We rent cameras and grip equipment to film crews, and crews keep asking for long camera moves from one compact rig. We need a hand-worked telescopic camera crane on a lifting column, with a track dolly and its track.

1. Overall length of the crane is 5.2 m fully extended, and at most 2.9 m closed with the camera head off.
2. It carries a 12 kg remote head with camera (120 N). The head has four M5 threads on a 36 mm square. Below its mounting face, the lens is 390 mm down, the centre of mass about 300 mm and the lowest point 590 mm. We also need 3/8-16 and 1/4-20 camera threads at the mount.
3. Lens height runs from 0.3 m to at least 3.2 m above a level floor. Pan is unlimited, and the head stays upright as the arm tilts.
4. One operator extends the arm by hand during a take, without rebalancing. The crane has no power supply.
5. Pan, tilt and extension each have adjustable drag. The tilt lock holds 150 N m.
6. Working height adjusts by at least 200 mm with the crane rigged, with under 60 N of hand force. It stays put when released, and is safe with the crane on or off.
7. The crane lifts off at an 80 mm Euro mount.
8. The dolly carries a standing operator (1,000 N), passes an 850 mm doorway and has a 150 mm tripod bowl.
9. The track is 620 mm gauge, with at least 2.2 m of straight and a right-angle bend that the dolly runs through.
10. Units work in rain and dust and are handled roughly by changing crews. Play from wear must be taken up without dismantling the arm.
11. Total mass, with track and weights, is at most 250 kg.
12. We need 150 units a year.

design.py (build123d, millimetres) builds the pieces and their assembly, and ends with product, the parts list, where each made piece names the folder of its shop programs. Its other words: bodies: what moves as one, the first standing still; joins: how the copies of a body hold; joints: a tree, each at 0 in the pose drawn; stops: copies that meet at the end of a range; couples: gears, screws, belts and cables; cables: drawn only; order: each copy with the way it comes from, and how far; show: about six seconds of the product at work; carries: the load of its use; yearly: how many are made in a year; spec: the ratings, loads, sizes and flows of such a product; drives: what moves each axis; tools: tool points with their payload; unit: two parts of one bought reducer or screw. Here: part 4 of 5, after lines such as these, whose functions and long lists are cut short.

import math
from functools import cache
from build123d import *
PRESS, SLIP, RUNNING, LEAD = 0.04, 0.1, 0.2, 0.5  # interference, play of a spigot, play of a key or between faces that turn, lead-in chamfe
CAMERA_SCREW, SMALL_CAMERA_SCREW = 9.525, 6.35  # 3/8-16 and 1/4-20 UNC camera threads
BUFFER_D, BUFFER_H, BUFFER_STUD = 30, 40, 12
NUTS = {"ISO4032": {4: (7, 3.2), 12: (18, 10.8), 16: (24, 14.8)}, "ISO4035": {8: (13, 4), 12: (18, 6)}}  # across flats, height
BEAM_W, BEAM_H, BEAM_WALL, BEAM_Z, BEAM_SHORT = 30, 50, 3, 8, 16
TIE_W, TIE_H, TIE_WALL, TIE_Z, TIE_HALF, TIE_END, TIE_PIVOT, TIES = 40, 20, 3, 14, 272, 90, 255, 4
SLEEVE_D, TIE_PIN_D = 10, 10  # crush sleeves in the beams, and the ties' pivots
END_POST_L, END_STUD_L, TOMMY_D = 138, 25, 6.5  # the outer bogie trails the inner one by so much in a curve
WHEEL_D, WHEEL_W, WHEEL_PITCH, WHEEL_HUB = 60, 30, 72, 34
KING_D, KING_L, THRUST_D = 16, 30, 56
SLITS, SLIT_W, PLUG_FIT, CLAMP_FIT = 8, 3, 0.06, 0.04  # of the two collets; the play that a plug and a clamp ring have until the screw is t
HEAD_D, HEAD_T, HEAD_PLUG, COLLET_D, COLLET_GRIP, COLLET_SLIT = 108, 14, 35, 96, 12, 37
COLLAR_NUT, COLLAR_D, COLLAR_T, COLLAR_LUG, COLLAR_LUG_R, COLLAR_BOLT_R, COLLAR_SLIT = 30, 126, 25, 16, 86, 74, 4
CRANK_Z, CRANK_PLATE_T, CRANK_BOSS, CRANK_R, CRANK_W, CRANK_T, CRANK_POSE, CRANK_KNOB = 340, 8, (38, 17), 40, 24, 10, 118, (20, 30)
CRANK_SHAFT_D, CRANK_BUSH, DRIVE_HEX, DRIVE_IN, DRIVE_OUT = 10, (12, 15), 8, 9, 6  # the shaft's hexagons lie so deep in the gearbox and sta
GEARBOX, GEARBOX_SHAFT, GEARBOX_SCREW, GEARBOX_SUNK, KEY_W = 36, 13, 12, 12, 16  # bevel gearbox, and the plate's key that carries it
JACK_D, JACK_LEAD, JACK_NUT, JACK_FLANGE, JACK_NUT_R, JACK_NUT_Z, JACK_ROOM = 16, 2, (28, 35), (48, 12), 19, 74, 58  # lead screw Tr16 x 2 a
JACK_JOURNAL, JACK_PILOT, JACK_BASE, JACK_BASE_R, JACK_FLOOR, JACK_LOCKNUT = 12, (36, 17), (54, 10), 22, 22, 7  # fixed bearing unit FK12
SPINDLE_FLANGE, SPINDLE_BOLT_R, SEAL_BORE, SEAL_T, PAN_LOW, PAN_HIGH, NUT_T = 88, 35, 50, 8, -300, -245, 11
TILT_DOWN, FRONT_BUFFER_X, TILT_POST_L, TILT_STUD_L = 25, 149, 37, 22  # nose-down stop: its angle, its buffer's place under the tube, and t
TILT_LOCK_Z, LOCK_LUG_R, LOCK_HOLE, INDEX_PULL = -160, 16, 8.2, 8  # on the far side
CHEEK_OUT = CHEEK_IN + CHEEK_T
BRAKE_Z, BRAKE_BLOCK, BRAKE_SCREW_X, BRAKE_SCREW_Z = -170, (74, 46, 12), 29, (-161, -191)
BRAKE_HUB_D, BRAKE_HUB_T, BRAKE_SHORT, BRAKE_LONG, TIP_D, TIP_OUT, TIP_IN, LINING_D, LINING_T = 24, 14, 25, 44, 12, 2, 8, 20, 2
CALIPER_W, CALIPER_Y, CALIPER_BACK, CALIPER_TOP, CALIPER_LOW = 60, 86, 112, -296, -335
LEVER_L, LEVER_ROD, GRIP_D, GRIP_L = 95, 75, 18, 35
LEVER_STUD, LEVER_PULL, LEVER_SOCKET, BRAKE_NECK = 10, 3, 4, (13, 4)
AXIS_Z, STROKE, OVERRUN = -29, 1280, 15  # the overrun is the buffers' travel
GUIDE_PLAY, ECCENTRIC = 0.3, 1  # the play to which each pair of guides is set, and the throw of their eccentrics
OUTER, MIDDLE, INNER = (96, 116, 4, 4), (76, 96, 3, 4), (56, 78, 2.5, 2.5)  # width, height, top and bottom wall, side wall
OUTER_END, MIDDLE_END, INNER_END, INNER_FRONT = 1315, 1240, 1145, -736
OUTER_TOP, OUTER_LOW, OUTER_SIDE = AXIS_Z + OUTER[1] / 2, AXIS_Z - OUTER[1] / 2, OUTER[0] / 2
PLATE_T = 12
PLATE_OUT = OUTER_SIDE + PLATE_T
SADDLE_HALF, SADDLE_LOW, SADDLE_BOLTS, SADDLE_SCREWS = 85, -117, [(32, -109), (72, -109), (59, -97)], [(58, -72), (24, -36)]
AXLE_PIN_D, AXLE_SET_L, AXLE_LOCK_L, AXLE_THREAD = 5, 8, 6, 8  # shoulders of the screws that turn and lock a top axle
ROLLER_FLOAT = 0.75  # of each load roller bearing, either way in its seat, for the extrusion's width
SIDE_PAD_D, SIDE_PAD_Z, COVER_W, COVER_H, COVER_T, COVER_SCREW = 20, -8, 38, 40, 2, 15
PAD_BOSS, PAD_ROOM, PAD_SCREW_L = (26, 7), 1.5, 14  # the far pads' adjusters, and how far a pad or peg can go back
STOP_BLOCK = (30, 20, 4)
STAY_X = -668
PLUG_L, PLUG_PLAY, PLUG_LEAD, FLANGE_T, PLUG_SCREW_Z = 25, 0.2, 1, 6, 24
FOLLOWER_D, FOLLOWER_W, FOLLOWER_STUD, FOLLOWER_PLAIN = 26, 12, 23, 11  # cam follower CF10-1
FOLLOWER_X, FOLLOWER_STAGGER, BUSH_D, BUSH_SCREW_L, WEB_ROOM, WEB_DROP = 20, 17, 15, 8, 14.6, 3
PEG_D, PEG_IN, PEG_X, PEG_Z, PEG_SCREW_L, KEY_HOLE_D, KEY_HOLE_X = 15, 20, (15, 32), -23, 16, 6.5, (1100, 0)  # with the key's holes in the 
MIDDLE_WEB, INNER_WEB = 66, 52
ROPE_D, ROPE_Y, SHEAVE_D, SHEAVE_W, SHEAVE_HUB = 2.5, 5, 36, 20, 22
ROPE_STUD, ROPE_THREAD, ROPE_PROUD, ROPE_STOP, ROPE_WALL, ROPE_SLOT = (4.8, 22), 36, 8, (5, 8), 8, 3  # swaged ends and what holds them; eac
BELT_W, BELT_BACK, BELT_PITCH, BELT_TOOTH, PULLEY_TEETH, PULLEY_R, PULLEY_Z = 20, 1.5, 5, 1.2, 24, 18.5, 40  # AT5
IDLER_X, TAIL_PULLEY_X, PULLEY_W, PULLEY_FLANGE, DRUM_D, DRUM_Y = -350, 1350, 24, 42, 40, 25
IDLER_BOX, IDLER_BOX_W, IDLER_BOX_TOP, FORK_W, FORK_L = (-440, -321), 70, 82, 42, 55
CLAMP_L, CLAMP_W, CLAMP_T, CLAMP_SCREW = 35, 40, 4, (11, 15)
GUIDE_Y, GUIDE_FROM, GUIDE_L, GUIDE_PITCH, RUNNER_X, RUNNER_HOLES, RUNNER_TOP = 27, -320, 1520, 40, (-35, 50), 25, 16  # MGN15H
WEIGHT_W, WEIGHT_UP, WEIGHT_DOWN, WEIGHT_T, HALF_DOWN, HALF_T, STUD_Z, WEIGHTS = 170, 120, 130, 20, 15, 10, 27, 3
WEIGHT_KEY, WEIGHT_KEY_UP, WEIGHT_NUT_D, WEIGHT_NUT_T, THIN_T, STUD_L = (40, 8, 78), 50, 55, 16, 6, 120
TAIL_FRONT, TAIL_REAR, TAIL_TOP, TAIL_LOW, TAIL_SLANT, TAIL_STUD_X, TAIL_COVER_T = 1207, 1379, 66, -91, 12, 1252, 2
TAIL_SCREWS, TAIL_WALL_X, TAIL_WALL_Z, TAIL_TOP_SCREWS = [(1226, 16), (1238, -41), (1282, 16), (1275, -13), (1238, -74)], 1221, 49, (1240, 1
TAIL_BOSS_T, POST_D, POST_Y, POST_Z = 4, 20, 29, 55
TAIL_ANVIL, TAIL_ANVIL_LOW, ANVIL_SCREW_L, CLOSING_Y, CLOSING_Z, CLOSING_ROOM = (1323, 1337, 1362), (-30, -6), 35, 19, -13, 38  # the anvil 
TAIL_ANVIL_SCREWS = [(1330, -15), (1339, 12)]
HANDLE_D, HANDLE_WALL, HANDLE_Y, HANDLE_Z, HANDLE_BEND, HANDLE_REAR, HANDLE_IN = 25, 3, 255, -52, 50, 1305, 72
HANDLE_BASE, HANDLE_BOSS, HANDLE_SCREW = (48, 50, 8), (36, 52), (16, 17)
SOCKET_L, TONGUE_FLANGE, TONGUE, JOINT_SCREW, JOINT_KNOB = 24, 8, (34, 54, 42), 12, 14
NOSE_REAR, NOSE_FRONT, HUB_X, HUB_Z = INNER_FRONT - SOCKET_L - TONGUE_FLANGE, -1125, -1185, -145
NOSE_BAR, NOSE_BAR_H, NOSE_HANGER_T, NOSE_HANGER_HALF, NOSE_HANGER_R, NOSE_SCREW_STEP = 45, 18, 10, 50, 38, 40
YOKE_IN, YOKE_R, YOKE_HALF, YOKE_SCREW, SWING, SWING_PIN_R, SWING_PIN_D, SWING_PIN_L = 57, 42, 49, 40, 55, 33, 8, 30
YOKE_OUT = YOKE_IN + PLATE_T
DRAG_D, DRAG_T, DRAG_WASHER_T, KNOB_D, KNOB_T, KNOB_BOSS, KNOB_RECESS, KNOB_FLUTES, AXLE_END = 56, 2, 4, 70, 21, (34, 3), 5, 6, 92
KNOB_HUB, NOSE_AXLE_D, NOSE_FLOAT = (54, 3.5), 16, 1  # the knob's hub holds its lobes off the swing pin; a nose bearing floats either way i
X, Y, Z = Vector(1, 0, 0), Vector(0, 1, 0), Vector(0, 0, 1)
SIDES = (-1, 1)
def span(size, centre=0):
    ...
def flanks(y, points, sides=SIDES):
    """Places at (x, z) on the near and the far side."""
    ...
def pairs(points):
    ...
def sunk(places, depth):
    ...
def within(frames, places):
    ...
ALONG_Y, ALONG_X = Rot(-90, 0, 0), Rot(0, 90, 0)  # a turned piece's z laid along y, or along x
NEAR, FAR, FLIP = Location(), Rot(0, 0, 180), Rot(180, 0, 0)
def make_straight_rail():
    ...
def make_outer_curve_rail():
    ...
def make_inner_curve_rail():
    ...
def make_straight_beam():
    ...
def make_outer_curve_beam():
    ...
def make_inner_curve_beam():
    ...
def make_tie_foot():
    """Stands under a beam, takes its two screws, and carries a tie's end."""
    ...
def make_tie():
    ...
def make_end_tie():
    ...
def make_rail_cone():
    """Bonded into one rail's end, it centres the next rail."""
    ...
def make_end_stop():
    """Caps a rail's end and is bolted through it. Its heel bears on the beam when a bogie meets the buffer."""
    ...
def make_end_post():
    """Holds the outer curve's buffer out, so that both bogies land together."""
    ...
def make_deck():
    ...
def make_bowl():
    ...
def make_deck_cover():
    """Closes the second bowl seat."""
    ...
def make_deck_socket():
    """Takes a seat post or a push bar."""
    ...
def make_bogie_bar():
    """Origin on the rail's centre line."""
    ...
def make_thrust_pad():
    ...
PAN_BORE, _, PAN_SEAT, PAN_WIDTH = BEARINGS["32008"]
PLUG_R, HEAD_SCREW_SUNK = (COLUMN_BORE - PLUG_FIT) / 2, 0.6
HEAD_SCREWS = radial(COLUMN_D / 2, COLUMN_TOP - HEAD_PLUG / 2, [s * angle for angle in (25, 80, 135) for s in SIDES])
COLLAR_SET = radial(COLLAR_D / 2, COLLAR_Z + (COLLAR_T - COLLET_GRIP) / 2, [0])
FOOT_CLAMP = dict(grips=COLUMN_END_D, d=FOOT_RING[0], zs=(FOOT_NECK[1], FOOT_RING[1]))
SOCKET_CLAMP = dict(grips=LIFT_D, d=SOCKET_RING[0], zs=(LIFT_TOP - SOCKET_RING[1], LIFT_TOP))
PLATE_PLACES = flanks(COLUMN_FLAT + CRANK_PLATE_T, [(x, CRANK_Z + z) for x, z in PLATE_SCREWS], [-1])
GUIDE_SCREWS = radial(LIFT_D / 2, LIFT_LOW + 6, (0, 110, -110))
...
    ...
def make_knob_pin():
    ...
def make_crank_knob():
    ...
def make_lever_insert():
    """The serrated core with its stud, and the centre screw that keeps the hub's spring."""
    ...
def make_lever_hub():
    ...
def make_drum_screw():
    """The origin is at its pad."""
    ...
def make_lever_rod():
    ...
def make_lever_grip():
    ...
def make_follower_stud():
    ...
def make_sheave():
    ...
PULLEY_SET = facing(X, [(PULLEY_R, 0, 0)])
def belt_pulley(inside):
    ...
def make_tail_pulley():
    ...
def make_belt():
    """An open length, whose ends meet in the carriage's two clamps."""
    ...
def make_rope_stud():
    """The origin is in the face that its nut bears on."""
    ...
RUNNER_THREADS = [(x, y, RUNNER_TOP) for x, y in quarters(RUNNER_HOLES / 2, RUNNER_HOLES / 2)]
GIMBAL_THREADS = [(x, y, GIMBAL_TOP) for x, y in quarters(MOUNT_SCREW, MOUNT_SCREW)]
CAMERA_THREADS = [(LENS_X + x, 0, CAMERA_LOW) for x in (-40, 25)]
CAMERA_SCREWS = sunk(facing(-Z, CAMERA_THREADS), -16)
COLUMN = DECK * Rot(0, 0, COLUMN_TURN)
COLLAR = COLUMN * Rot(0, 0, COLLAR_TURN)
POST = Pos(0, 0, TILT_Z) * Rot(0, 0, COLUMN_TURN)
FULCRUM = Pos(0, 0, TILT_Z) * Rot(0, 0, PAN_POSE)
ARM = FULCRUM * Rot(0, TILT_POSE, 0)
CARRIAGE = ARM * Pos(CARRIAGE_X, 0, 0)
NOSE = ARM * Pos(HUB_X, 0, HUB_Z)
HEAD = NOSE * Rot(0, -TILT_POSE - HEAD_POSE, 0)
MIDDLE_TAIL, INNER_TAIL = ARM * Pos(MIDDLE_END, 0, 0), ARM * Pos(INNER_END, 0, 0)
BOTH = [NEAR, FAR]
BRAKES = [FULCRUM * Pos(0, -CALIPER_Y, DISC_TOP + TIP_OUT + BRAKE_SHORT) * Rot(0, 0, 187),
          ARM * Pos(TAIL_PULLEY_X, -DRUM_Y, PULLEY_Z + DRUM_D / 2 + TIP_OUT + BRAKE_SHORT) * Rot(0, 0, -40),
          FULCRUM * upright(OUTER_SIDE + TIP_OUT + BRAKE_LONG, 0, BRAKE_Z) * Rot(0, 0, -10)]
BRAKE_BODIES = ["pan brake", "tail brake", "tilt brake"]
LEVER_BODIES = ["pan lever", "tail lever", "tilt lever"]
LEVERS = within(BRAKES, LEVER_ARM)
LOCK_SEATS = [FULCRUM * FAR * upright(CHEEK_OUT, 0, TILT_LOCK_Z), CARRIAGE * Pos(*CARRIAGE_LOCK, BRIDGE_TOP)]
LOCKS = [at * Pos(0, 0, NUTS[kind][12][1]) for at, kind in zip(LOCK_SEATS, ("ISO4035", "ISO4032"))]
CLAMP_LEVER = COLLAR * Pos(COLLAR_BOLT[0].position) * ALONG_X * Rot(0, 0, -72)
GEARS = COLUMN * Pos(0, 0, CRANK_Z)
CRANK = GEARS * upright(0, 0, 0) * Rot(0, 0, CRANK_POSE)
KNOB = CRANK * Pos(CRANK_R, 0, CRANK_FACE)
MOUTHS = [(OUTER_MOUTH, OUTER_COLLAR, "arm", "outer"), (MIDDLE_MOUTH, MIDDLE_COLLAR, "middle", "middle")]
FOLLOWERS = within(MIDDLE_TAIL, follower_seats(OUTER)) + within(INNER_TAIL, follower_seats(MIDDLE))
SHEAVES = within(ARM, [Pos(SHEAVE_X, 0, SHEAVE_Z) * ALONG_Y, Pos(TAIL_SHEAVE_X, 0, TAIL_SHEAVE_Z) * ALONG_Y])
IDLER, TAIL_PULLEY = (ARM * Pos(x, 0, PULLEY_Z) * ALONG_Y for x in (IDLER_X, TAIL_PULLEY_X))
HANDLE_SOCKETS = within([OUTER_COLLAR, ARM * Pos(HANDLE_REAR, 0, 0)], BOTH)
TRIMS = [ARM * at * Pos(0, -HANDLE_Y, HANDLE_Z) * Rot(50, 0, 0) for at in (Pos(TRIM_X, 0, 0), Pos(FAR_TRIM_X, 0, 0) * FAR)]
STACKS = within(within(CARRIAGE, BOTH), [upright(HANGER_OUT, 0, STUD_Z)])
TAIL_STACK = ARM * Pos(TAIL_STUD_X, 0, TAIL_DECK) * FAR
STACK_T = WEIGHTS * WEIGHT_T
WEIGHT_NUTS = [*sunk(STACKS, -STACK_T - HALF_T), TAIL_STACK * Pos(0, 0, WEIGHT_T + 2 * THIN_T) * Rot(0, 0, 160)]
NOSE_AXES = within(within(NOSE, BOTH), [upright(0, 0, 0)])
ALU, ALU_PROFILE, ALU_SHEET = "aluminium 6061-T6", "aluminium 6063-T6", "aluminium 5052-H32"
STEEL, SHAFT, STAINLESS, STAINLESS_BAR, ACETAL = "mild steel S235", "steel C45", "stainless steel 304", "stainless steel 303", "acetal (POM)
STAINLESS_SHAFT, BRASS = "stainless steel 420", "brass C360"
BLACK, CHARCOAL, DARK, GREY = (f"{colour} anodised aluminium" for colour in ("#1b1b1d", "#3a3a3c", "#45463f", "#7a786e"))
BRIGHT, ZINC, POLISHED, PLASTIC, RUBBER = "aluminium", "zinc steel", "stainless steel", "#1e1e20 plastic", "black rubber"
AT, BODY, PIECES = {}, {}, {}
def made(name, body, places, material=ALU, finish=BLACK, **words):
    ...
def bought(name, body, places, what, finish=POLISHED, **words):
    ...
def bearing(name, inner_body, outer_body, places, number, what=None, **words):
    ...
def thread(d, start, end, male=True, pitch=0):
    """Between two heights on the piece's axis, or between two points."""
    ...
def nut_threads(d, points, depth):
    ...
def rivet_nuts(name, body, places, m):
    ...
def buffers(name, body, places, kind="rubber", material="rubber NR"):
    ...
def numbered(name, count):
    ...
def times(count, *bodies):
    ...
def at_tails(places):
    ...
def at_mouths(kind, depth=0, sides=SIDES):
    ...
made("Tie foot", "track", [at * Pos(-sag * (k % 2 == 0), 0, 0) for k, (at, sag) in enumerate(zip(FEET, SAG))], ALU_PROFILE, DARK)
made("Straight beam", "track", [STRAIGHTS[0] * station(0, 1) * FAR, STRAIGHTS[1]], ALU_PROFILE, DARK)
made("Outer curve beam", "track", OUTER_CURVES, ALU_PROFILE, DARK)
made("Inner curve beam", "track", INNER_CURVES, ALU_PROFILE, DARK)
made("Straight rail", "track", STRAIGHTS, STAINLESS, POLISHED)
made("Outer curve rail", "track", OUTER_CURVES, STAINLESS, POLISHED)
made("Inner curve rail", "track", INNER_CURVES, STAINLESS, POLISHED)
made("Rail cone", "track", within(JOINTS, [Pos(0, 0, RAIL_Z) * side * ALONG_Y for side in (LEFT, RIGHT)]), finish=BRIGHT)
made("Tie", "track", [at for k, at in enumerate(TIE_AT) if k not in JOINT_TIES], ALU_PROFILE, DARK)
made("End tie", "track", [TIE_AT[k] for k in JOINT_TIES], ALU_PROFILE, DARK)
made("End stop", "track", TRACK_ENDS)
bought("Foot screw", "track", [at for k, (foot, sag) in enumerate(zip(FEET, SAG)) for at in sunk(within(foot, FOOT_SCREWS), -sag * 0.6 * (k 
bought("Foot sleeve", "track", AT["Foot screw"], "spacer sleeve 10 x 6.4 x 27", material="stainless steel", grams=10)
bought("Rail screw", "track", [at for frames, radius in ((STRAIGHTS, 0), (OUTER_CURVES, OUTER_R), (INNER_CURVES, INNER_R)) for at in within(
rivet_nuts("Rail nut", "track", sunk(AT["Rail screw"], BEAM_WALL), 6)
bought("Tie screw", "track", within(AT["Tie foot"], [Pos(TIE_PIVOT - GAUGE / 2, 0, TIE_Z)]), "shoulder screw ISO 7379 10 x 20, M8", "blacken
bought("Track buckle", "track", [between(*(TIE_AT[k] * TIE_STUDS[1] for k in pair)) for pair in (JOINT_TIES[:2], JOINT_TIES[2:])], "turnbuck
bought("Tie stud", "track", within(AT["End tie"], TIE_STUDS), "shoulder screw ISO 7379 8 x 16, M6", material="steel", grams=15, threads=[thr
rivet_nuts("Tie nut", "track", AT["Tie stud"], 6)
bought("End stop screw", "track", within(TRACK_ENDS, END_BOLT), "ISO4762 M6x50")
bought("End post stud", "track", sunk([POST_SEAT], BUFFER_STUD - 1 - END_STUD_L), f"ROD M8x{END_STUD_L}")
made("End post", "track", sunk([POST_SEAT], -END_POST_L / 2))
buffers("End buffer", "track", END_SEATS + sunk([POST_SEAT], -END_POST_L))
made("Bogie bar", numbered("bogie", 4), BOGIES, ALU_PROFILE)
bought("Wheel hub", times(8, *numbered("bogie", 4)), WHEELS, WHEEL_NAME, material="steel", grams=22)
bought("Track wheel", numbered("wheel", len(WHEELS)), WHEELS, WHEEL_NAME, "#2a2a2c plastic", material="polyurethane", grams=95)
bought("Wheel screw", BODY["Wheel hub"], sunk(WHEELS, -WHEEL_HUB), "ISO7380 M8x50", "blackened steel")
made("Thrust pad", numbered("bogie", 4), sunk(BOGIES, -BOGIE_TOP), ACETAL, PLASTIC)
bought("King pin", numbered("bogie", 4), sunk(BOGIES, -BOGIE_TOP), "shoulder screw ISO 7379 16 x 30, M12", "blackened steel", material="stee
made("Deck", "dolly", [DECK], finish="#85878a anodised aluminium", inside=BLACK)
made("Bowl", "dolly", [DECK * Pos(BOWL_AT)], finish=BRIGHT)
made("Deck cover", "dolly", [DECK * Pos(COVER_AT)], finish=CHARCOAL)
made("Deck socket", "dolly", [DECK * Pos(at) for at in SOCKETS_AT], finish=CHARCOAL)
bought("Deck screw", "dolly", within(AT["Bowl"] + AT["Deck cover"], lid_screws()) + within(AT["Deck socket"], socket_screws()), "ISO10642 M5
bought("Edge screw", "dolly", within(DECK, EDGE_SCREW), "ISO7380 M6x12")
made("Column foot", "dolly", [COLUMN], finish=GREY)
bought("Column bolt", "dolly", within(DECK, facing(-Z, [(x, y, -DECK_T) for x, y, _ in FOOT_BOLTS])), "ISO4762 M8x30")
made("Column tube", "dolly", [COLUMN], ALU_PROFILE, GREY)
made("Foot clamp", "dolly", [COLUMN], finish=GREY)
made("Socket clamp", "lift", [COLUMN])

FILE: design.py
bought("Ring screw", ["dolly", "lift"], within(COLUMN, ring_bolt(FOOT_CLAMP) + ring_bolt(SOCKET_CLAMP)), "ISO4762 M8x35")
made("Column head", "dolly", [COLUMN], finish=DARK)
bought("Column head screw", "dolly", within(COLUMN, sunk(HEAD_SCREWS, HEAD_SCREW_SUNK)), "ISO10642 M4x8")
made("Clamp collar", "dolly", [COLLAR], finish=GREY)
bought("Collar screw", "dolly", within(COLLAR, sunk(COLLAR_SET, (COLLAR_D - COLLET_D + SLIP) / 2 - 12)), "ISO4026 M5x12")
bought("Clamp lever", "clamp lever", [CLAMP_LEVER], "adjustable hand lever M8 x 40", ZINC, material="zinc", grams=75, threads=[thread(8, 0, -40)])
made("Lift tube", "lift", [COLUMN], finish=GREY)
made("Guide plug", "lift", [COLUMN], ACETAL, PLASTIC)
bought("Guide plug screw", "lift", within(COLUMN, GUIDE_SCREWS), "ISO10642 M4x12")

# lift drive
JACK_NAME, JACK_BEARING_NAME = f"self-locking lead screw Tr{JACK_D} x {JACK_LEAD}, ends machined, with a flanged bronze nut", "fixed bearing unit FK12, with two angular contact bearings"
GEARBOX_NAME, KNOB_NAME = f"bevel gearbox 1:1, {GEARBOX} cube, hollow shafts with {DRIVE_HEX} mm hexagons, 5 N m", "revolving handle 20 x 30, M6"
bought("Jack bearing housing", "dolly", [COLUMN], JACK_BEARING_NAME, "blackened steel", material="steel", grams=220)
bought("Jack bearing sleeve", "lead screw", [COLUMN], JACK_BEARING_NAME, material="steel", grams=40)
bought("Jack bearing screw", "dolly", within(COLUMN, sunk(JACK_BASE_SCREWS, 4)), "ISO4762 M4x16")
bought("Lead screw", "lead screw", [COLUMN], JACK_NAME, material="steel", grams=440, threads=[thread(JACK_JOURNAL, JACK_SLEEVE[0] + 1, JACK_END, pitch=1)])
bought("Lead nut", "lift", [COLUMN], JACK_NAME, "brass", material="bronze", grams=240)
bought("Lead nut screw", "lift", within(COLUMN, JACK_NUT_SCREWS), "ISO4762 M5x25")
bought("Jack locknut", "lead screw", [COLUMN * Pos(0, 0, JACK_SLEEVE[0] - JACK_LOCKNUT)], "self-locking thin nut M12 x 1", material="steel", grams=9, threads=[thread(JACK_JOURNAL, 0, JACK_LOCKNUT, False, 1)])
bought("Gearbox case", "dolly", [GEARS], GEARBOX_NAME, ZINC, material="zinc", grams=180, threads=[thread(4, *GEARBOX_THREAD, False)])
bought("Gearbox output", "lead screw", [GEARS], GEARBOX_NAME, material="steel", grams=22)
bought("Gearbox input", "crank", [CRANK], GEARBOX_NAME, material="steel", grams=5)
made("Crank plate", "dolly", [COLUMN], finish=DARK)
bought("Crank plate screw", "dolly", within(COLUMN, PLATE_PLACES), "ISO7380 M5x14")
bought("Gearbox screw", "dolly", within(COLUMN, sunk(GEARBOX_PLACE, GEARBOX_SUNK)), "ISO4762 M4x50")
bought("Crank bush", "dolly", [CRANK * Pos(0, 0, BOSS_FACE)], "sintered bronze bush 10 x 12 x 15", "brass", material="bronze", grams=4)
made("Crank shaft", "crank", [CRANK], STAINLESS_BAR, POLISHED)
made("Crank", "crank", [CRANK], finish=DARK)
bought("Crank screw", "crank", within(CRANK, sunk(CRANK_SET, (CRANK_W - DRIVE_HEX + PLUG_FIT) / 2 - 8)), "ISO4026 M4x8")
bought("Knob pin", "crank", [KNOB], KNOB_NAME, "blackened steel", material="steel", grams=14, threads=[thread(6, 0, 1 - CRANK_T)])
bought("Crank knob", "crank knob", [KNOB], KNOB_NAME, PLASTIC, material="plastic", grams=8)

# pan
made("Pan base", "lift", [POST])
made("Pan disc", "lift", [POST], STAINLESS, POLISHED)
made("Pan spindle", "lift", [POST], SHAFT, "blackened steel", threads=[thread(PAN_BORE, PAN_NUT_Z - 1, PAN_NUT_Z + 13, pitch=1.5)])
bought("Spindle bolt", "lift", within(POST, sunk(SPINDLE_BOLTS, 6)), "ISO4762 M6x20")
bearing("Pan bearing", "lift", "pan", [FULCRUM * Pos(0, 0, PAN_LOW), FULCRUM * Pos(0, 0, PAN_NUT_Z) * FLIP], "32008", "taper roller bearing 32008, 40 x 68 x 19", material="steel", grams=135)
bought("Pan seal", "pan", [FULCRUM * Pos(0, 0, PAN_LOW - SEAL_T)], "shaft seal 50 x 68 x 7", RUBBER, material="rubber NBR", grams=20)
bought("Pan nut", "lift", [POST * Pos(0, 0, PAN_NUT_Z)], "self-locking bearing nut KMK 8, M40 x 1.5", material="steel", grams=85, threads=[thread(PAN_BORE, 0, NUT_T, False, 1.5)])
made("Pan hub", "pan", [FULCRUM])
made("Fulcrum box", "pan", [FULCRUM])
bought("Box bolt", "pan", within(FULCRUM, sunk(BOX_BOLTS, 20)), "ISO4762 M6x60")
made("Pan cap", "pan", [FULCRUM])
bought("Pan cap screw", "pan", within(FULCRUM, sunk(PAN_CAP_SCREWS, 4)), "ISO4762 M4x14")
made("Pan caliper", "pan", [FULCRUM])
bought("Caliper screw", "pan", within(FULCRUM, sunk(CALIPER_SCREWS, 9)), "ISO4762 M5x50")
made("Brake lining", "pan", [FULCRUM * Pos(0, -CALIPER_Y, DISC_LOW - LINING_T), FULCRUM * upright(SECTOR_IN - LINING_T, 0, BRAKE_Z)], "phenolic laminate", "#5a3a22 plastic")
made("Brake screw", BRAKE_BODIES[:2], BRAKES[:2], STAINLESS_BAR, "blackened steel", threads=[thread(16, -BRAKE_NECK[1], -BRAKE_SHORT)])
made("Tilt brake screw", BRAKE_BODIES[2:], BRAKES[2:], STAINLESS_BAR, "blackened steel", threads=[thread(16, -BRAKE_NECK[1], -BRAKE_LONG)])
made("Brake tip", BRAKE_BODIES, sunk(BRAKES[:2], BRAKE_SHORT) + sunk(BRAKES[2:], BRAKE_LONG), "phenolic laminate", "#5a3a22 plastic")
LEVER_NAME = f"adjustable tension lever {LEVER_L} with a sprung ratchet hub, 24 steps, M8 x {LEVER_STUD}"
bought("Lever insert", BRAKE_BODIES, BRAKES, LEVER_NAME, material="steel", grams=13, threads=[thread(8, 0, -LEVER_STUD)])
bought("Lever hub", LEVER_BODIES, BRAKES, LEVER_NAME, "blackened steel", material="steel", grams=36)
bought("Lever rod", LEVER_BODIES, LEVERS, LEVER_NAME, material="steel", grams=48)
bought("Lever grip", LEVER_BODIES, LEVERS, LEVER_NAME, PLASTIC, material="plastic", grams=8)
bought("Tilt post stud", "pan", within(FULCRUM, sunk([FRONT_BUFFER], TILT_POST_L + BUFFER_STUD - 1 - TILT_STUD_L)), f"ROD M8x{TILT_STUD_L}")
made("Tilt post", "pan", within(FULCRUM, sunk([FRONT_BUFFER], TILT_POST_L / 2)))
buffers("Tilt buffer", "pan", [FULCRUM * FRONT_BUFFER])
made("Buffer seat", "pan", [FULCRUM])
bought("Buffer seat screw", "pan", within(FULCRUM, sunk(REAR_SEAT_SCREWS, -PLATE_T)), "ISO4762 M8x25")
buffers("Rear buffer", "pan", within(FULCRUM, REAR_BUFFERS), "85 Shore A polyurethane", "polyurethane")  # 270 N/mm each: the pair takes the open arm's 45 J at 30 degrees a second

# tilt
PIVOTS = within(within(FULCRUM, BOTH), [PIVOT])
TRUNNIONS = within(within(ARM, BOTH), [upright(OUTER_SIDE, 0, 0)])
made("Brake cheek", "pan", [FULCRUM])
made("Plain cheek", "pan", [FULCRUM * FAR])
bought("Cheek bolt", "pan", within(FULCRUM, flanks(CHEEK_OUT - 6, CHEEK_BOLTS)), "ISO4762 M6x20")
bearing("Tilt bearing", "arm", "pan", sunk(PIVOTS, TILT_WIDTH), "6005")
made("Bearing cap", "pan", PIVOTS)
bought("Cap screw", "pan", within(PIVOTS, sunk(CAP_SCREWS, 4)), "ISO4762 M4x16")
made("Brake anvil", "pan", [FULCRUM])
made("Brake block", "pan", [FULCRUM])
bought("Block screw", "pan", within(FULCRUM, flanks(BRAKE_OUT - 5, BRAKE_UPPER, [-1])), "ISO4762 M5x20")
bought("Anvil screw", "pan", within(FULCRUM, flanks(BRAKE_OUT - 6, BRAKE_LOWER, [-1])), "ISO4762 M6x35", ZINC)  # class 10.9
made("Outer tube", "arm", [ARM])
made("Saddle plate", "arm", [ARM])
made("Lock plate", "arm", [ARM * FAR])
made("Trunnion", "arm", TRUNNIONS, STAINLESS_SHAFT, POLISHED)
made("Trunnion washer", "arm", sunk(TRUNNIONS, OUTER_SIDE - CHEEK_OUT), STAINLESS_BAR, POLISHED)
bought("Trunnion screw", "arm", sunk(TRUNNIONS, OUTER_SIDE - CHEEK_OUT - 4), "ISO4762 M8x16")
made("Saddle block", "arm", [ARM])
made("Sector", "arm", [ARM], STAINLESS, POLISHED)
bought("Saddle bolt", "arm", within(ARM, flanks(PLATE_OUT - 6, SADDLE_BOLT_AT)), "ISO4762 M6x20")
bought("Saddle screw", "arm", within(ARM, flanks(PLATE_OUT - 4, pairs(SADDLE_SCREWS))), "ISO4762 M4x12")

# telescope
ROLLER_CAPS = [frame * side * upright(mouth["tube"][0] / 2 + PLATE_T, 0, roller_z(mouth)) for mouth, frame, *_ in MOUTHS for side in BOTH]
FOLLOWER_NAME, SHEAVE_NAME = "cam follower CF10-1, 26 x 12, stud M10 x 1.25", "pair of ball-bearing rope pulleys 39 x 10, bore 6, with spacers"
made("Middle tube", "middle", [ARM])
made("Inner tube", "inner", [ARM])
made("Tube stay", "inner", [ARM * Pos(STAY_X, 0, AXIS_Z) * ALONG_Y], STAINLESS_BAR, POLISHED)
bought("Stay screw", "inner", within(ARM, STAY_SCREWS), "ISO7380 M5x10")
made("Middle tail block", "middle", [MIDDLE_TAIL])
made("Inner tail block", "inner", [INNER_TAIL])
bought("Tail block screw", times(4, "middle", "inner"), within(ARM, plug_screws(MIDDLE, MIDDLE_END - JOINT_SCREW) + plug_screws(INNER, INNER_END - JOINT_SCREW)), "ISO7380 M5x10")
bought("Follower stud", times(4, "middle", "inner"), FOLLOWERS, FOLLOWER_NAME, material="steel", grams=28, threads=[thread(10, -FOLLOWER_PLAIN, -FOLLOWER_STUD)])
bought("Follower ring", numbered("follower", 8), FOLLOWERS, FOLLOWER_NAME, material="steel", grams=32)
made("Follower bush", times(2, "middle", "inner"), at_tails(bush_seats), BRASS, "brass")
bought("Bush screw", times(2, "middle", "inner"), sunk(at_tails(bush_screws), 0.02 - BUSH_SCREW_L), f"ISO4026 M5x{BUSH_SCREW_L}")
made("Guide peg", times(2, "middle", "inner"), at_tails(peg_seats), ACETAL, "white plastic")
bought("Peg screw", times(2, "middle", "inner"), [at * FLIP for at in sunk(AT["Guide peg"], PEG_IN + PEG_SCREW_L)], f"ISO4026 M8x{PEG_SCREW_L}")
made("Stop block", times(2, "middle", "inner"), [ARM * Pos(stop_x(mouth), 0, 0) * side * Pos(0, -mouth["slides"][0] / 2, 0) for mouth, *_ in MOUTHS for side in BOTH])
bought("Middle stop screw", "middle", within(AT["Stop block"][:2], stop_screws(0, STOP_BLOCK[2], [-1])), "ISO10642 M4x8")
bought("Inner stop screw", "inner", within(AT["Stop block"][2:], stop_screws(0, STOP_BLOCK[2], [-1])), "ISO10642 M4x12")
rivet_nuts("Stop nut", "inner", sunk(AT["Inner stop screw"], STOP_BLOCK[2]), 4)
for mouth, frame, body, word in MOUTHS:
    made(f"{word.title()} collar plate", body, within(frame, BOTH))
    made(f"{word.title()} collar bar", body, [frame])
    made(f"{word.title()} roller", f"{word} roller", [frame * Pos(0, 0, roller_z(mouth)) * ALONG_Y], STAINLESS_BAR, POLISHED)
    made(f"{word.title()} top axle", body, [frame * Pos(ECCENTRIC, 0, top_roller_z(mouth)) * ALONG_Y], STAINLESS_BAR, POLISHED)
    made(f"{word.title()} top roller", f"{word} top roller", AT[f"{word.title()} top axle"], ACETAL, PLASTIC)
bearing("Roller bearing", times(2, "outer roller", "middle roller"), times(2, "arm", "middle"), sunk(ROLLER_CAPS, ROLLER_WIDTH + ROLLER_FLOAT), "6900")
made("Roller cap", times(2, "arm", "middle"), ROLLER_CAPS)
bought("Roller cap screw", times(6, "arm", "middle"), within(ROLLER_CAPS, ROLLER_CAP_SCREWS), "ISO10642 M3x10")
made("Side pad", times(2, "arm", "middle"), at_mouths("pad", COVER_T), ACETAL, "white plastic")
for name, side, material in (("Pad cover", NEAR, ALU_SHEET), ("Adjuster cover", FAR, ALU)):
    made(name, ["arm", "middle"], [frame * side * upright(mouth["tube"][0] / 2 + PLATE_T, 0, SIDE_PAD_Z) for mouth, frame, *_ in MOUTHS], material)
bought("Pad screw", ["arm", "middle"], sunk(AT["Adjuster cover"], COVER_T - PAD_SCREW_L), f"ISO4026 M8x{PAD_SCREW_L}")
bought("Pad nut", ["arm", "middle"], sunk(AT["Adjuster cover"], -PAD_BOSS[1]), "ISO4035 M8")
bought("Pad cover screw", times(8, "arm", "middle"), at_mouths("cover"), "ISO7380 M4x16")
bought("Collar plate screw", times(4, "arm", "middle"), at_mouths("low", 4), "ISO4762 M4x12")
bought("Collar bar screw", times(4, "arm", "middle"), at_mouths("bar", 4), "ISO4762 M4x16")
for name, length, depth, side in (("Axle set screw", AXLE_SET_L, PLATE_T, 1), ("Axle lock screw", AXLE_LOCK_L, AXLE_SEAT + AXLE_LOCK_L, -1)):
    bought(name, ["arm", "middle"], at_mouths("axle", depth, [side]), f"shoulder screw {AXLE_PIN_D} x {length}, M4", material="stainless steel", grams=4, threads=[thread(4, 0, -AXLE_THREAD)])

# ropes
made("Sheave box", "middle", [ARM])
bought("Sheave box screw", "middle", within(ARM, sunk(SHEAVE_SCREWS, 8)), "ISO4762 M3x30")
bought("Sheave hub", "middle", SHEAVES, SHEAVE_NAME, material="steel", grams=12)
bought("Sheave", ["front sheave", "tail sheave"], SHEAVES, SHEAVE_NAME, BRIGHT, material="aluminium", grams=60)
bought("Front sheave screw", "middle", within(ARM, sunk(SHEAVE_AXLE[:1], 6)), "ISO4762 M6x40")
bought("Tail sheave screw", "middle", within(MIDDLE_TAIL, TAIL_SHEAVE_AXLE), "ISO7380 M6x55")
made("Rope anchor", "arm", [ARM])
bought("Anchor screw", "arm", within(ARM, sunk(ANCHOR_SCREWS, 6)), "ISO4762 M4x25")
bought("Rope stud", "arm", within(ARM, ANCHOR_STUDS + KEEL_STUDS), f"swaged rope end M4 x {ROPE_THREAD}", material="stainless steel", grams=6, threads=[thread(4, ROPE_PROUD, ROPE_PROUD - ROPE_THREAD)])
bought("Rope nut", "arm", AT["Rope stud"] + sunk(AT["Rope stud"], -NUTS["ISO4032"][4][1]), "ISO4032 M4")
made("Rope keel", "arm", [ARM])
bought("Keel screw", "arm", within(ARM, sunk(KEEL_SCREWS, 9)), "ISO4762 M4x20")
bought("Rope stop", "inner", within(INNER_TAIL, rope_holes(X, FLANGE_T, LUG_ROPE_Z) + rope_holes(-X, INNER_WEB - ROPE_WALL, ROPE_BACK)),
       "swaged stop for 2.5 mm rope", "copper", material="copper", grams=1)

# belt and tail
IDLER_NAME, GUIDE_NAME = "AT5 idler pulley, 24 teeth, with ball bearings, bore 6", "stainless profile rail guide MGN15H, 1520 long, with two stainless runners"
made("Idler box", "arm", [ARM])
bought("Idler box screw", "arm", within(ARM, sunk(IDLER_SCREWS, 7)), "ISO4762 M4x50")
made("Idler fork", "arm", [ARM])
bought("Idler hub", "arm", [IDLER], IDLER_NAME, material="steel", grams=12)
bought("Idler pulley", "idler", [IDLER], IDLER_NAME, BRIGHT, material="aluminium", grams=55)
bought("Idler screw", "arm", within(ARM, flanks(IDLER_BOX_W / 2, [(IDLER_X, PULLEY_Z)], [-1])), "ISO4762 M6x55")
bought("Tension screw", "arm", within(ARM, IDLER_DRAW), "ISO4762 M6x60")
made("Tail shaft", "tail pulley", [TAIL_PULLEY * FLIP], STAINLESS_SHAFT, POLISHED)
bought("Tail pulley", "tail pulley", [TAIL_PULLEY], "AT5 pulley with flanges, 24 teeth, bore 12", BRIGHT, material="aluminium", grams=55, threads=[thread(4, (PULLEY_R, 0, 0), (5.5, 0, 0), False)])
bought("Pulley screw", "tail pulley", within(TAIL_PULLEY, sunk(PULLEY_SET, PULLEY_R - 6 - PRESS / 2 - 10)), "ISO4026 M4x10")
bearing("Tail bearing", "tail pulley", "arm", within(ARM, flanks(OUTER_SIDE, [(TAIL_PULLEY_X, PULLEY_Z)])), "6000")
bought("Belt", "arm", [ARM], "open toothed belt 20 AT5, steel cords, 3520 long", "#e4e2da plastic", material="polyurethane", grams=240, flexible=True)

made("Belt clamp", ["middle", "carriage", "carriage"], [ARM * Pos(CLAMP_X, 0, BELT_SEAT)] + [CARRIAGE * Pos(x, 0, CLAMP_FLOOR + CLAMP_T) * FLIP for x in CARRIAGE_CLAMPS], finish=BRIGHT)
made("Belt cover", "carriage", [CARRIAGE * Pos(x, 0, PULLEY_Z + PULLEY_R + BELT_BACK) for x in CARRIAGE_CLAMPS], finish=BRIGHT)
bought("Belt clamp screw", "middle", within(AT["Belt clamp"][0], clamp_screws(0, CLAMP_T)), "ISO10642 M3x10")
bought("Belt cover screw", "carriage", within(AT["Belt cover"], clamp_screws(0, CLAMP_T)), "ISO10642 M3x16")
made("Near tail side", "arm", [ARM])
made("Far tail side", "arm", [ARM])
made("Tail front", "arm", [ARM])
made("Tail top", "arm", [ARM])
made("Tail cover", "arm", [ARM], ALU_SHEET)
bought("Tail side screw", "arm", within(ARM, flanks(PLATE_OUT - 4, TAIL_SCREWS)), "ISO4762 M4x12")
made("Tail anvil", "arm", [ARM])
bought("Drum screw", "arm", within(ARM, sunk(ANVIL_SCREW, DRUM_LOW - TAIL_ANVIL_LOW[1])), f"set screw M12 x {ANVIL_SCREW_L} with a brass pad", material="steel", grams=24, threads=[thread(12, 2, ANVIL_SCREW_L)])
bought("Drum nut", "arm", within(ARM, ANVIL_SCREW), "ISO4035 M12")
buffers("Closing buffer", "arm", within(ARM, CLOSING_SEATS))
bought("Tail plate screw", "arm", within(ARM, flanks(PLATE_OUT - 5.8, TAIL_WALL_SCREWS + TAIL_ANVIL_SCREWS)), "ISO4762 M5x14")
bought("Tail top screw", "arm", within(ARM, tail_top_screws(TAIL_DECK - 5.8)), "ISO4762 M5x14")
bought("Post screw", "arm", within(ARM, POST_SCREWS), "ISO4762 M8x25")
made("Buffer post", "arm", sunk(AT["Post screw"], PLATE_T + POST_L / 2))
buffers("Carriage buffer", "arm", [at * FLIP for at in sunk(AT["Post screw"], PLATE_T + POST_L)])
bought("Tail cover screw", "arm", within(ARM, sunk(tail_cover_screws(), -TAIL_COVER_T)), "ISO7380 M4x10")

# handles
made("Handle socket", "arm", HANDLE_SOCKETS)
bought("Socket screw", "arm", within(HANDLE_SOCKETS, flanks(PLATE_OUT + HANDLE_BASE[2], handle_screws(), [-1])), "ISO4762 M5x16")
made("Handle rail", "arm", within(ARM * Pos(HANDLE_X, 0, HANDLE_Z), BOTH))
bought("Handle screw", "arm", within(HANDLE_SOCKETS, sunk(HANDLE_SET, HANDLE_BOSS[0] / 2 + math.sqrt((HANDLE_D / 2 - HANDLE_WALL) ** 2 - 2 ** 2) - 28)), "ISO4026 M5x28")
made("Trim weight", "arm", TRIMS, STEEL, ZINC)
made("Trim key", "arm", TRIMS, STEEL, ZINC)
bought("Trim key screw", "arm", within(TRIMS, sunk(TRIM_SCREWS, 18)), "ISO4762 M5x16")
bought("Trim screw", "arm", sunk(TRIMS, -HANDLE_D / 2 - 26), "thumb screw M6 x 26", material="steel", grams=14, threads=[thread(6, 0, -26)])

# carriage and weights
bought("Guide rail", "arm", [ARM * Pos(0, s * GUIDE_Y, OUTER_TOP) for s in SIDES], GUIDE_NAME, material="stainless steel", grams=1610)
bought("Guide runner", "carriage", [CARRIAGE * Pos(x, y, OUTER_TOP) for x, y in RUNNERS], GUIDE_NAME, material="stainless steel", grams=92, threads=nut_threads(3, RUNNER_THREADS, 4))
bought("Guide screw", "arm", within(ARM, sunk(GUIDE_HOLES, -5.5)), "ISO4762 M3x10")
made("Bridge", "carriage", [CARRIAGE])
bought("Runner screw", "carriage", within(CARRIAGE, sunk(RUNNER_SCREWS, 5.5)), "ISO4762 M3x10")
LOCK_NAME = "sprung index bolt M12, pin 8, with a rest position"
bought("Lock body", ["pan", "carriage"], LOCKS, LOCK_NAME, material="steel", grams=25, threads=[thread(12, 0, -24)])
bought("Lock pin", ["tilt lock", "carriage lock"], sunk(LOCKS, -INDEX_PULL), LOCK_NAME, PLASTIC, material="steel", grams=25)
bought("Tilt lock nut", "pan", LOCK_SEATS[:1], "ISO4035 M12")
bought("Carriage lock nut", "carriage", LOCK_SEATS[1:], "ISO4032 M12")
made("Lock block", "arm", [ARM])
bought("Lock block screw", "arm", within(ARM, sunk(LOCK_SCREWS, -PLATE_T)), "ISO4762 M4x16")
made("Weight hanger", "carriage", within(CARRIAGE, BOTH), STEEL, ZINC)
bought("Hanger bolt", "carriage", within(CARRIAGE, flanks(HANGER_OUT - 6.5, HANGER_BOLTS)), "ISO4762 M6x20")
made("Weight key", "carriage", within(CARRIAGE, BOTH), STEEL, ZINC)
bought("Weight key screw", "carriage", within(AT["Weight key"], KEY_SCREWS), "ISO4762 M4x20")
bought("Weight stud", "carriage", sunk(STACKS, PLATE_T + 15 - STUD_L), f"ROD M16x{STUD_L}")
bought("Stud nut", "carriage", [at * FLIP for at in sunk(STACKS, PLATE_T)], "ISO4032 M16")
bought("Tail stud", "arm", sunk([TAIL_STACK], PLATE_T + TAIL_BOSS_T - 85), "ROD M16x85")
made("Weight", ["carriage"] * 2 * WEIGHTS + ["arm"], [stack * Pos(0, 0, k * WEIGHT_T) for k in range(WEIGHTS) for stack in STACKS] + [TAIL_STACK], STEEL, ZINC)
made("Half weight", "carriage", sunk(STACKS, -STACK_T), STEEL, ZINC)
made("Thin weight", "arm", [TAIL_STACK * Pos(0, 0, WEIGHT_T + k * THIN_T) for k in range(2)], STEEL, ZINC)
made("Weight nut", ["carriage", "carriage", "arm"], WEIGHT_NUTS, STAINLESS_BAR, POLISHED)
bought("Nut grip", "arm", within(WEIGHT_NUTS[2], NUT_GRIP), "cylindrical grip 14 x 36, M6", PLASTIC, material="plastic", grams=10, threads=[thread(6, 0, -9)])

# nose
made("Joint socket", "inner", [ARM], finish=CHARCOAL)
made("Joint tongue", "inner", [ARM], finish=CHARCOAL)
made("Nose tube", "inner", [ARM])
made("Nose block", "inner", [ARM * Pos(HUB_X, 0, 0)])
bought("Nose tube screw", "inner", within(ARM, [at for x in (INNER_FRONT + JOINT_SCREW, NOSE_REAR - JOINT_SCREW, NOSE_FRONT + JOINT_SCREW) for at in plug_screws(INNER, x)]), "ISO7380 M5x10")
bought("Joint screw", "inner", within(ARM, [Pos(JOINT_LOCK[0].position)]), "wing screw M6 x 25", material="steel", grams=14, threads=[thread(6, 0, -25)])
made("Nose hanger", "inner", within(NOSE, BOTH))
bought("Nose bolt", "inner", within(NOSE, flanks(HANGER_FACE - 5, NOSE_BOLTS)), "ISO4762 M5x16")
made("Nose axle", "inner", NOSE_AXES, STAINLESS_BAR, POLISHED, threads=[thread(12, YOKE_OUT + 0.5, AXLE_END)])
bought("Swing pin", "inner", within(NOSE_AXES, [Pos(0, SWING_PIN_R, NOSE_BAR)]), f"ISO2338 {SWING_PIN_D}x{SWING_PIN_L}")
made("Thrust disc", "inner", NOSE_AXES, "phenolic laminate", "#5a3a22 plastic")
bearing("Nose bearing", "inner", "head", sunk(NOSE_AXES, -YOKE_IN - NOSE_FLOAT), "6001")
made("Yoke plate", "head", within(HEAD, BOTH))
made("Drag disc", "inner", sunk(NOSE_AXES, -YOKE_OUT), "cork", "#3b2f26 rubber")
made("Drag washer", "inner", sunk(NOSE_AXES, -YOKE_OUT - DRAG_T))
made("Drag knob", "inner", sunk(NOSE_AXES, -YOKE_OUT - DRAG_T - DRAG_WASHER_T), threads=[thread(12, 0, KNOB_T - KNOB_RECESS, False)])
bought("Knob washer", "inner", sunk(NOSE_AXES, -AXLE_END), "large washer ISO 7093 M5", material="steel", grams=1.5)
bought("Knob screw", "inner", sunk(NOSE_AXES, -AXLE_END - 1.2), "ISO7380 M5x10")
made("Mount plate", "head", [HEAD])
bought("Yoke screw", "head", within(HEAD, YOKE_SCREWS), "ISO7380 M6x25", "blackened steel")

# gimbal and camera
GIMBAL_NAME, CAMERA_NAME = "three-axis camera gimbal, Ronin 2 class, with motors, drivers and two 22.8 V batteries", "cine camera with lens, base plate and 14.4 V battery"
bought("Gimbal screw", "head", within(HEAD, sunk(GIMBAL_SCREWS, 6)), "ISO4762 M5x16")
bought("Gimbal base", "head", [HEAD], GIMBAL_NAME, PLASTIC, material="aluminium", grams=1350, threads=nut_threads(5, GIMBAL_THREADS, 12))
bought("Gimbal battery", "head", [HEAD], GIMBAL_NAME, "#28282b plastic", material="plastic", grams=1300)
bought("Gimbal pan arm", "gimbal pan", [HEAD], GIMBAL_NAME, PLASTIC, material="aluminium", grams=1200)
bought("Gimbal roll frame", "gimbal roll", [HEAD], GIMBAL_NAME, "#28282b plastic", material="aluminium", grams=1550)
bought("Gimbal cradle", "gimbal tilt", [HEAD], GIMBAL_NAME, PLASTIC, material="aluminium", grams=900)
bought("Camera plate", "gimbal tilt", [HEAD], CAMERA_NAME, BLACK, material="aluminium", grams=800, threads=nut_threads(CAMERA_SCREW, CAMERA_THREADS, -14))
bought("Camera body", "gimbal tilt", [HEAD], CAMERA_NAME, PLASTIC, material="aluminium", grams=2000, prop=True)
bought("Camera lens", "gimbal tilt", [HEAD], CAMERA_NAME, BLACK, material="aluminium", grams=850, prop=True)
bought("Camera battery", "gimbal tilt", [HEAD], CAMERA_NAME, "#28282b plastic", material="plastic", grams=750, prop=True)
bought("Camera screw", "gimbal tilt", within(HEAD, CAMERA_SCREWS), "camera screw 3/8-16 x 1 in", material="stainless steel", grams=22, threads=[thread(CAMERA_SCREW, 0, -25.4)])


if __name__ == "__main__":
    assembly = Compound(children=[
        *[at * make_tie_foot() for at in AT["Tie foot"]],  # Tie foot
        *[at * make_straight_beam() for at in AT["Straight beam"]],  # Straight beam
        *[at * make_outer_curve_beam() for at in AT["Outer curve beam"]],  # Outer curve beam
        *[at * make_inner_curve_beam() for at in AT["Inner curve beam"]],  # Inner curve beam
        *[at * make_straight_rail() for at in AT["Straight rail"]],  # Straight rail
        *[at * make_outer_curve_rail() for at in AT["Outer curve rail"]],  # Outer curve rail
        *[at * make_inner_curve_rail() for at in AT["Inner curve rail"]],  # Inner curve rail
        *[at * make_rail_cone() for at in AT["Rail cone"]],  # Rail cone
        *[at * make_tie() for at in AT["Tie"]],  # Tie
        *[at * make_end_tie() for at in AT["End tie"]],  # End tie
        *[at * make_end_stop() for at in AT["End stop"]],  # End stop
        *[at * standard("ISO7380 M6x45") for at in AT["Foot screw"]],  # Foot screw
        *[at * sleeve(6.4, SLEEVE_D, BEAM_WALL - BEAM_W, 0) for at in AT["Foot sleeve"]],  # Foot sleeve
        *[at * standard("ISO4762 M6x14") for at in AT["Rail screw"]],  # Rail screw
        *[at * rivet_nut(6) for at in AT["Rail nut"]],  # Rail nut
        *[at * shoulder_screw(TIE_PIN_D, TIE_H, 8, 13, 16, 7) for at in AT["Tie screw"]],  # Tie screw
        *[at * make_track_buckle() for at in AT["Track buckle"]],  # Track buckle
        *[at * shoulder_screw(8, 16, 6, 11, 13, 5.5) for at in AT["Tie stud"]],  # Tie stud
        *[at * rivet_nut(6) for at in AT["Tie nut"]],  # Tie nut
        *[at * standard("ISO4762 M6x50") for at in AT["End stop screw"]],  # End stop screw
        AT["End post stud"][0] * standard(f"ROD M8x{END_STUD_L}"),  # End post stud-1
        AT["End post"][0] * make_end_post(),  # End post-1
        *[at * make_buffer() for at in AT["End buffer"]],  # End buffer
        *[at * make_bogie_bar() for at in AT["Bogie bar"]],  # Bogie bar
        *[at * sleeve(8, 12, 0, WHEEL_HUB) for at in AT["Wheel hub"]],  # Wheel hub
        *[at * make_track_wheel() for at in AT["Track wheel"]],  # Track wheel
        *[at * standard("ISO7380 M8x50") for at in AT["Wheel screw"]],  # Wheel screw
        *[at * make_thrust_pad() for at in AT["Thrust pad"]],  # Thrust pad
        *[at * shoulder_screw(KING_D, KING_L, 12, 18, 24, 11) for at in AT["King pin"]],  # King pin
        AT["Deck"][0] * make_deck(),  # Deck-1
        AT["Bowl"][0] * make_bowl(),  # Bowl-1
        AT["Deck cover"][0] * make_deck_cover(),  # Deck cover-1
        *[at * make_deck_socket() for at in AT["Deck socket"]],  # Deck socket
        *[at * standard("ISO10642 M5x12") for at in AT["Deck screw"]],  # Deck screw
        AT["Edge screw"][0] * standard("ISO7380 M6x12"),  # Edge screw-1
        AT["Column foot"][0] * make_column_foot(),  # Column foot-1
        *[at * standard("ISO4762 M8x30") for at in AT["Column bolt"]],  # Column bolt
        AT["Column tube"][0] * make_column_tube(),  # Column tube-1
        AT["Foot clamp"][0] * make_foot_clamp(),  # Foot clamp-1
        AT["Socket clamp"][0] * make_socket_clamp(),  # Socket clamp-1
        *[at * standard("ISO4762 M8x35") for at in AT["Ring screw"]],  # Ring screw
        AT["Column head"][0] * make_column_head(),  # Column head-1
        *[at * standard("ISO10642 M4x8") for at in AT["Column head screw"]],  # Column head screw
        AT["Clamp collar"][0] * make_clamp_collar(),  # Clamp collar-1

        AT["Collar screw"][0] * standard("ISO4026 M5x12"),  # Collar screw-1
        AT["Clamp lever"][0] * make_clamp_lever(),  # Clamp lever-1
        AT["Lift tube"][0] * make_lift_tube(),  # Lift tube-1
        AT["Guide plug"][0] * make_guide_plug(),  # Guide plug-1
        *[at * standard("ISO10642 M4x12") for at in AT["Guide plug screw"]],  # Guide plug screw
        AT["Jack bearing housing"][0] * make_jack_bearing_housing(),  # Jack bearing housing-1
        AT["Jack bearing sleeve"][0] * sleeve(JACK_JOURNAL, JACK_JOURNAL + 7, *JACK_SLEEVE),  # Jack bearing sleeve-1
        *[at * standard("ISO4762 M4x16") for at in AT["Jack bearing screw"]],  # Jack bearing screw
        AT["Lead screw"][0] * make_lead_screw(),  # Lead screw-1
        AT["Lead nut"][0] * make_lead_nut(),  # Lead nut-1
        *[at * standard("ISO4762 M5x25") for at in AT["Lead nut screw"]],  # Lead nut screw
        AT["Jack locknut"][0] * make_jack_locknut(),  # Jack locknut-1
        AT["Gearbox case"][0] * make_gearbox_case(),  # Gearbox case-1
        AT["Gearbox output"][0] * hollow_shaft(GEARBOX_SHAFT, *span(GEARBOX)),  # Gearbox output-1
        AT["Gearbox input"][0] * hollow_shaft(GEARBOX_SHAFT - 1, GEARBOX_SHAFT / 2 + 0.5, GEARBOX / 2 - SLIP),  # Gearbox input-1
        AT["Crank plate"][0] * make_crank_plate(),  # Crank plate-1
        *[at * standard("ISO7380 M5x14") for at in AT["Crank plate screw"]],  # Crank plate screw
        AT["Gearbox screw"][0] * standard("ISO4762 M4x50"),  # Gearbox screw-1
        AT["Crank bush"][0] * sleeve(CRANK_SHAFT_D, CRANK_BUSH[0] + PRESS, -CRANK_BUSH[1], 0),  # Crank bush-1
        AT["Crank shaft"][0] * make_crank_shaft(),  # Crank shaft-1
        AT["Crank"][0] * make_crank(),  # Crank-1
        AT["Crank screw"][0] * standard("ISO4026 M4x8"),  # Crank screw-1
        AT["Knob pin"][0] * make_knob_pin(),  # Knob pin-1
        AT["Crank knob"][0] * make_crank_knob(),  # Crank knob-1
        AT["Pan base"][0] * make_pan_base(),  # Pan base-1
        AT["Pan disc"][0] * make_pan_disc(),  # Pan disc-1
        AT["Pan spindle"][0] * make_pan_spindle(),  # Pan spindle-1
        *[at * standard("ISO4762 M6x20") for at in AT["Spindle bolt"]],  # Spindle bolt
        *[at * make_pan_bearing_inner_ring() for at in AT["Pan bearing inner ring"]],  # Pan bearing inner ring
        *[at * make_pan_bearing_outer_ring() for at in AT["Pan bearing outer ring"]],  # Pan bearing outer ring
        AT["Pan seal"][0] * sleeve(SEAL_BORE, PAN_SEAT, 0, SEAL_T - 1),  # Pan seal-1
        AT["Pan nut"][0] * sleeve(PAN_BORE, 58, 0, NUT_T),  # Pan nut-1
        AT["Pan hub"][0] * make_pan_hub(),  # Pan hub-1
        AT["Fulcrum box"][0] * make_fulcrum_box(),  # Fulcrum box-1
        *[at * standard("ISO4762 M6x60") for at in AT["Box bolt"]],  # Box bolt
        AT["Pan cap"][0] * make_pan_cap(),  # Pan cap-1
        *[at * standard("ISO4762 M4x14") for at in AT["Pan cap screw"]],  # Pan cap screw
        AT["Pan caliper"][0] * make_pan_caliper(),  # Pan caliper-1
        *[at * standard("ISO4762 M5x50") for at in AT["Caliper screw"]],  # Caliper screw
        *[at * make_brake_lining() for at in AT["Brake lining"]],  # Brake lining
        *[at * make_brake_screw() for at in AT["Brake screw"]],  # Brake screw
        AT["Tilt brake screw"][0] * make_tilt_brake_screw(),  # Tilt brake screw-1
        *[at * make_brake_tip() for at in AT["Brake tip"]],  # Brake tip
        *[at * make_lever_insert() for at in AT["Lever insert"]],  # Lever insert
        *[at * make_lever_hub() for at in AT["Lever hub"]],  # Lever hub
        *[at * make_lever_rod() for at in AT["Lever rod"]],  # Lever rod
        *[at * make_lever_grip() for at in AT["Lever grip"]],  # Lever grip
        AT["Tilt post stud"][0] * standard(f"ROD M8x{TILT_STUD_L}"),  # Tilt post stud-1
        AT["Tilt post"][0] * make_tilt_post(),  # Tilt post-1
        AT["Tilt buffer"][0] * make_buffer(),  # Tilt buffer-1
        AT["Buffer seat"][0] * make_buffer_seat(),  # Buffer seat-1
        *[at * standard("ISO4762 M8x25") for at in AT["Buffer seat screw"]],  # Buffer seat screw
        *[at * make_buffer() for at in AT["Rear buffer"]],  # Rear buffer
        AT["Brake cheek"][0] * make_brake_cheek(),  # Brake cheek-1
        AT["Plain cheek"][0] * make_plain_cheek(),  # Plain cheek-1
        *[at * standard("ISO4762 M6x20") for at in AT["Cheek bolt"]],  # Cheek bolt
        *[at * inner_ring("6005") for at in AT["Tilt bearing inner ring"]],  # Tilt bearing inner ring
        *[at * outer_ring("6005") for at in AT["Tilt bearing outer ring"]],  # Tilt bearing outer ring
        *[at * make_bearing_cap() for at in AT["Bearing cap"]],  # Bearing cap
        *[at * standard("ISO4762 M4x16") for at in AT["Cap screw"]],  # Cap screw
        AT["Brake anvil"][0] * make_brake_anvil(),  # Brake anvil-1
        AT["Brake block"][0] * make_brake_block(),  # Brake block-1
        *[at * standard("ISO4762 M5x20") for at in AT["Block screw"]],  # Block screw
        *[at * standard("ISO4762 M6x35") for at in AT["Anvil screw"]],  # Anvil screw
        AT["Outer tube"][0] * make_outer_tube(),  # Outer tube-1
        AT["Saddle plate"][0] * make_saddle_plate(),  # Saddle plate-1
        AT["Lock plate"][0] * make_lock_plate(),  # Lock plate-1
        *[at * make_trunnion() for at in AT["Trunnion"]],  # Trunnion
        *[at * make_trunnion_washer() for at in AT["Trunnion washer"]],  # Trunnion washer
        *[at * standard("ISO4762 M8x16") for at in AT["Trunnion screw"]],  # Trunnion screw
        AT["Saddle block"][0] * make_saddle_block(),  # Saddle block-1
        AT["Sector"][0] * make_sector(),  # Sector-1
        *[at * standard("ISO4762 M6x20") for at in AT["Saddle bolt"]],  # Saddle bolt
        *[at * standard("ISO4762 M4x12") for at in AT["Saddle screw"]],  # Saddle screw
        AT["Middle tube"][0] * make_middle_tube(),  # Middle tube-1
        AT["Inner tube"][0] * make_inner_tube(),  # Inner tube-1
        AT["Tube stay"][0] * make_tube_stay(),  # Tube stay-1
        *[at * standard("ISO7380 M5x10") for at in AT["Stay screw"]],  # Stay screw
        AT["Middle tail block"][0] * make_middle_tail_block(),  # Middle tail block-1
        AT["Inner tail block"][0] * make_inner_tail_block(),  # Inner tail block-1
        *[at * standard("ISO7380 M5x10") for at in AT["Tail block screw"]],  # Tail block screw
        *[at * make_follower_stud() for at in AT["Follower stud"]],  # Follower stud
        *[at * sleeve(14.1, FOLLOWER_D, 0.6, FOLLOWER_W + 0.6) for at in AT["Follower ring"]],  # Follower ring
        *[at * make_follower_bush() for at in AT["Follower bush"]],  # Follower bush
        *[at * standard(f"ISO4026 M5x{BUSH_SCREW_L}") for at in AT["Bush screw"]],  # Bush screw
        *[at * make_guide_peg() for at in AT["Guide peg"]],  # Guide peg
        *[at * standard(f"ISO4026 M8x{PEG_SCREW_L}") for at in AT["Peg screw"]],  # Peg screw
        *[at * make_stop_block() for at in AT["Stop block"]],  # Stop block
        *[at * standard("ISO10642 M4x8") for at in AT["Middle stop screw"]],  # Middle stop screw
        *[at * standard("ISO10642 M4x12") for at in AT["Inner stop screw"]],  # Inner stop screw
        *[at * rivet_nut(4) for at in AT["Stop nut"]],  # Stop nut
        *[at * make_outer_collar_plate() for at in AT["Outer collar plate"]],  # Outer collar plate
        AT["Outer collar bar"][0] * make_outer_collar_bar(),  # Outer collar bar-1
        AT["Outer roller"][0] * make_outer_roller(),  # Outer roller-1
        AT["Outer top axle"][0] * make_outer_top_axle(),  # Outer top axle-1
        AT["Outer top roller"][0] * make_outer_top_roller(),  # Outer top roller-1
        *[at * make_middle_collar_plate() for at in AT["Middle collar plate"]],  # Middle collar plate
        AT["Middle collar bar"][0] * make_middle_collar_bar(),  # Middle collar bar-1
        AT["Middle roller"][0] * make_middle_roller(),  # Middle roller-1
        AT["Middle top axle"][0] * make_middle_top_axle(),  # Middle top axle-1
        AT["Middle top roller"][0] * make_middle_top_roller(),  # Middle top roller-1
        *[at * inner_ring("6900") for at in AT["Roller bearing inner ring"]],  # Roller bearing inner ring
        *[at * outer_ring("6900") for at in AT["Roller bearing outer ring"]],  # Roller bearing outer ring
        *[at * make_roller_cap() for at in AT["Roller cap"]],  # Roller cap
        *[at * standard("ISO10642 M3x10") for at in AT["Roller cap screw"]],  # Roller cap screw
        *[at * make_side_pad() for at in AT["Side pad"]],  # Side pad
        *[at * make_pad_cover() for at in AT["Pad cover"]],  # Pad cover
        *[at * make_adjuster_cover() for at in AT["Adjuster cover"]],  # Adjuster cover
        *[at * standard(f"ISO4026 M8x{PAD_SCREW_L}") for at in AT["Pad screw"]],  # Pad screw
        *[at * standard("ISO4035 M8") for at in AT["Pad nut"]],  # Pad nut
        *[at * standard("ISO7380 M4x16") for at in AT["Pad cover screw"]],  # Pad cover screw
        *[at * standard("ISO4762 M4x12") for at in AT["Collar plate screw"]],  # Collar plate screw
        *[at * standard("ISO4762 M4x16") for at in AT["Collar bar screw"]],  # Collar bar screw
        *[at * shoulder_screw(AXLE_PIN_D, AXLE_SET_L, 4, AXLE_THREAD, 9, 4) for at in AT["Axle set screw"]],  # Axle set screw
        *[at * shoulder_screw(AXLE_PIN_D, AXLE_LOCK_L, 4, AXLE_THREAD, 9, 4) for at in AT["Axle lock screw"]],  # Axle lock screw
        AT["Sheave box"][0] * make_sheave_box(),  # Sheave box-1
        *[at * standard("ISO4762 M3x30") for at in AT["Sheave box screw"]],  # Sheave box screw
        *[at * sleeve(6, 10, *span(SHEAVE_HUB)) for at in AT["Sheave hub"]],  # Sheave hub
        *[at * make_sheave() for at in AT["Sheave"]],  # Sheave
        AT["Front sheave screw"][0] * standard("ISO4762 M6x40"),  # Front sheave screw-1
        AT["Tail sheave screw"][0] * standard("ISO7380 M6x55"),  # Tail sheave screw-1
        AT["Rope anchor"][0] * make_rope_anchor(),  # Rope anchor-1
        *[at * standard("ISO4762 M4x25") for at in AT["Anchor screw"]],  # Anchor screw

        *[at * make_rope_stud() for at in AT["Rope stud"]],  # Rope stud
        *[at * standard("ISO4032 M4") for at in AT["Rope nut"]],  # Rope nut
        AT["Rope keel"][0] * make_rope_keel(),  # Rope keel-1
        *[at * standard("ISO4762 M4x20") for at in AT["Keel screw"]],  # Keel screw
        *[at * sleeve(ROPE_D, ROPE_STOP[0], 0, ROPE_STOP[1]) for at in AT["Rope stop"]],  # Rope stop
        AT["Idler box"][0] * make_idler_box(),  # Idler box-1
        *[at * standard("ISO4762 M4x50") for at in AT["Idler box screw"]],  # Idler box screw
        AT["Idler fork"][0] * make_idler_fork(),  # Idler fork-1
        AT["Idler hub"][0] * sleeve(6, 10, *span(SHEAVE_HUB)),  # Idler hub-1
        AT["Idler pulley"][0] * belt_pulley(10.1),  # Idler pulley-1
        AT["Idler screw"][0] * standard("ISO4762 M6x55"),  # Idler screw-1
        AT["Tension screw"][0] * standard("ISO4762 M6x60"),  # Tension screw-1
        AT["Tail shaft"][0] * make_tail_shaft(),  # Tail shaft-1
        AT["Tail pulley"][0] * make_tail_pulley(),  # Tail pulley-1
        AT["Pulley screw"][0] * standard("ISO4026 M4x10"),  # Pulley screw-1
        *[at * inner_ring("6000") for at in AT["Tail bearing inner ring"]],  # Tail bearing inner ring
        *[at * outer_ring("6000") for at in AT["Tail bearing outer ring"]],  # Tail bearing outer ring
        AT["Belt"][0] * make_belt(),  # Belt-1
        *[at * make_belt_clamp() for at in AT["Belt clamp"]],  # Belt clamp
        *[at * make_belt_cover() for at in AT["Belt cover"]],  # Belt cover
        *[at * standard("ISO10642 M3x10") for at in AT["Belt clamp screw"]],  # Belt clamp screw
        *[at * standard("ISO10642 M3x16") for at in AT["Belt cover screw"]],  # Belt cover screw
        AT["Near tail side"][0] * make_near_tail_side(),  # Near tail side-1
        AT["Far tail side"][0] * make_far_tail_side(),  # Far tail side-1
        AT["Tail front"][0] * make_tail_front(),  # Tail front-1
        AT["Tail top"][0] * make_tail_top(),  # Tail top-1
        AT["Tail cover"][0] * make_tail_cover(),  # Tail cover-1
        *[at * standard("ISO4762 M4x12") for at in AT["Tail side screw"]],  # Tail side screw
        AT["Tail anvil"][0] * make_tail_anvil(),  # Tail anvil-1
        AT["Drum screw"][0] * make_drum_screw(),  # Drum screw-1
        AT["Drum nut"][0] * standard("ISO4035 M12"),  # Drum nut-1
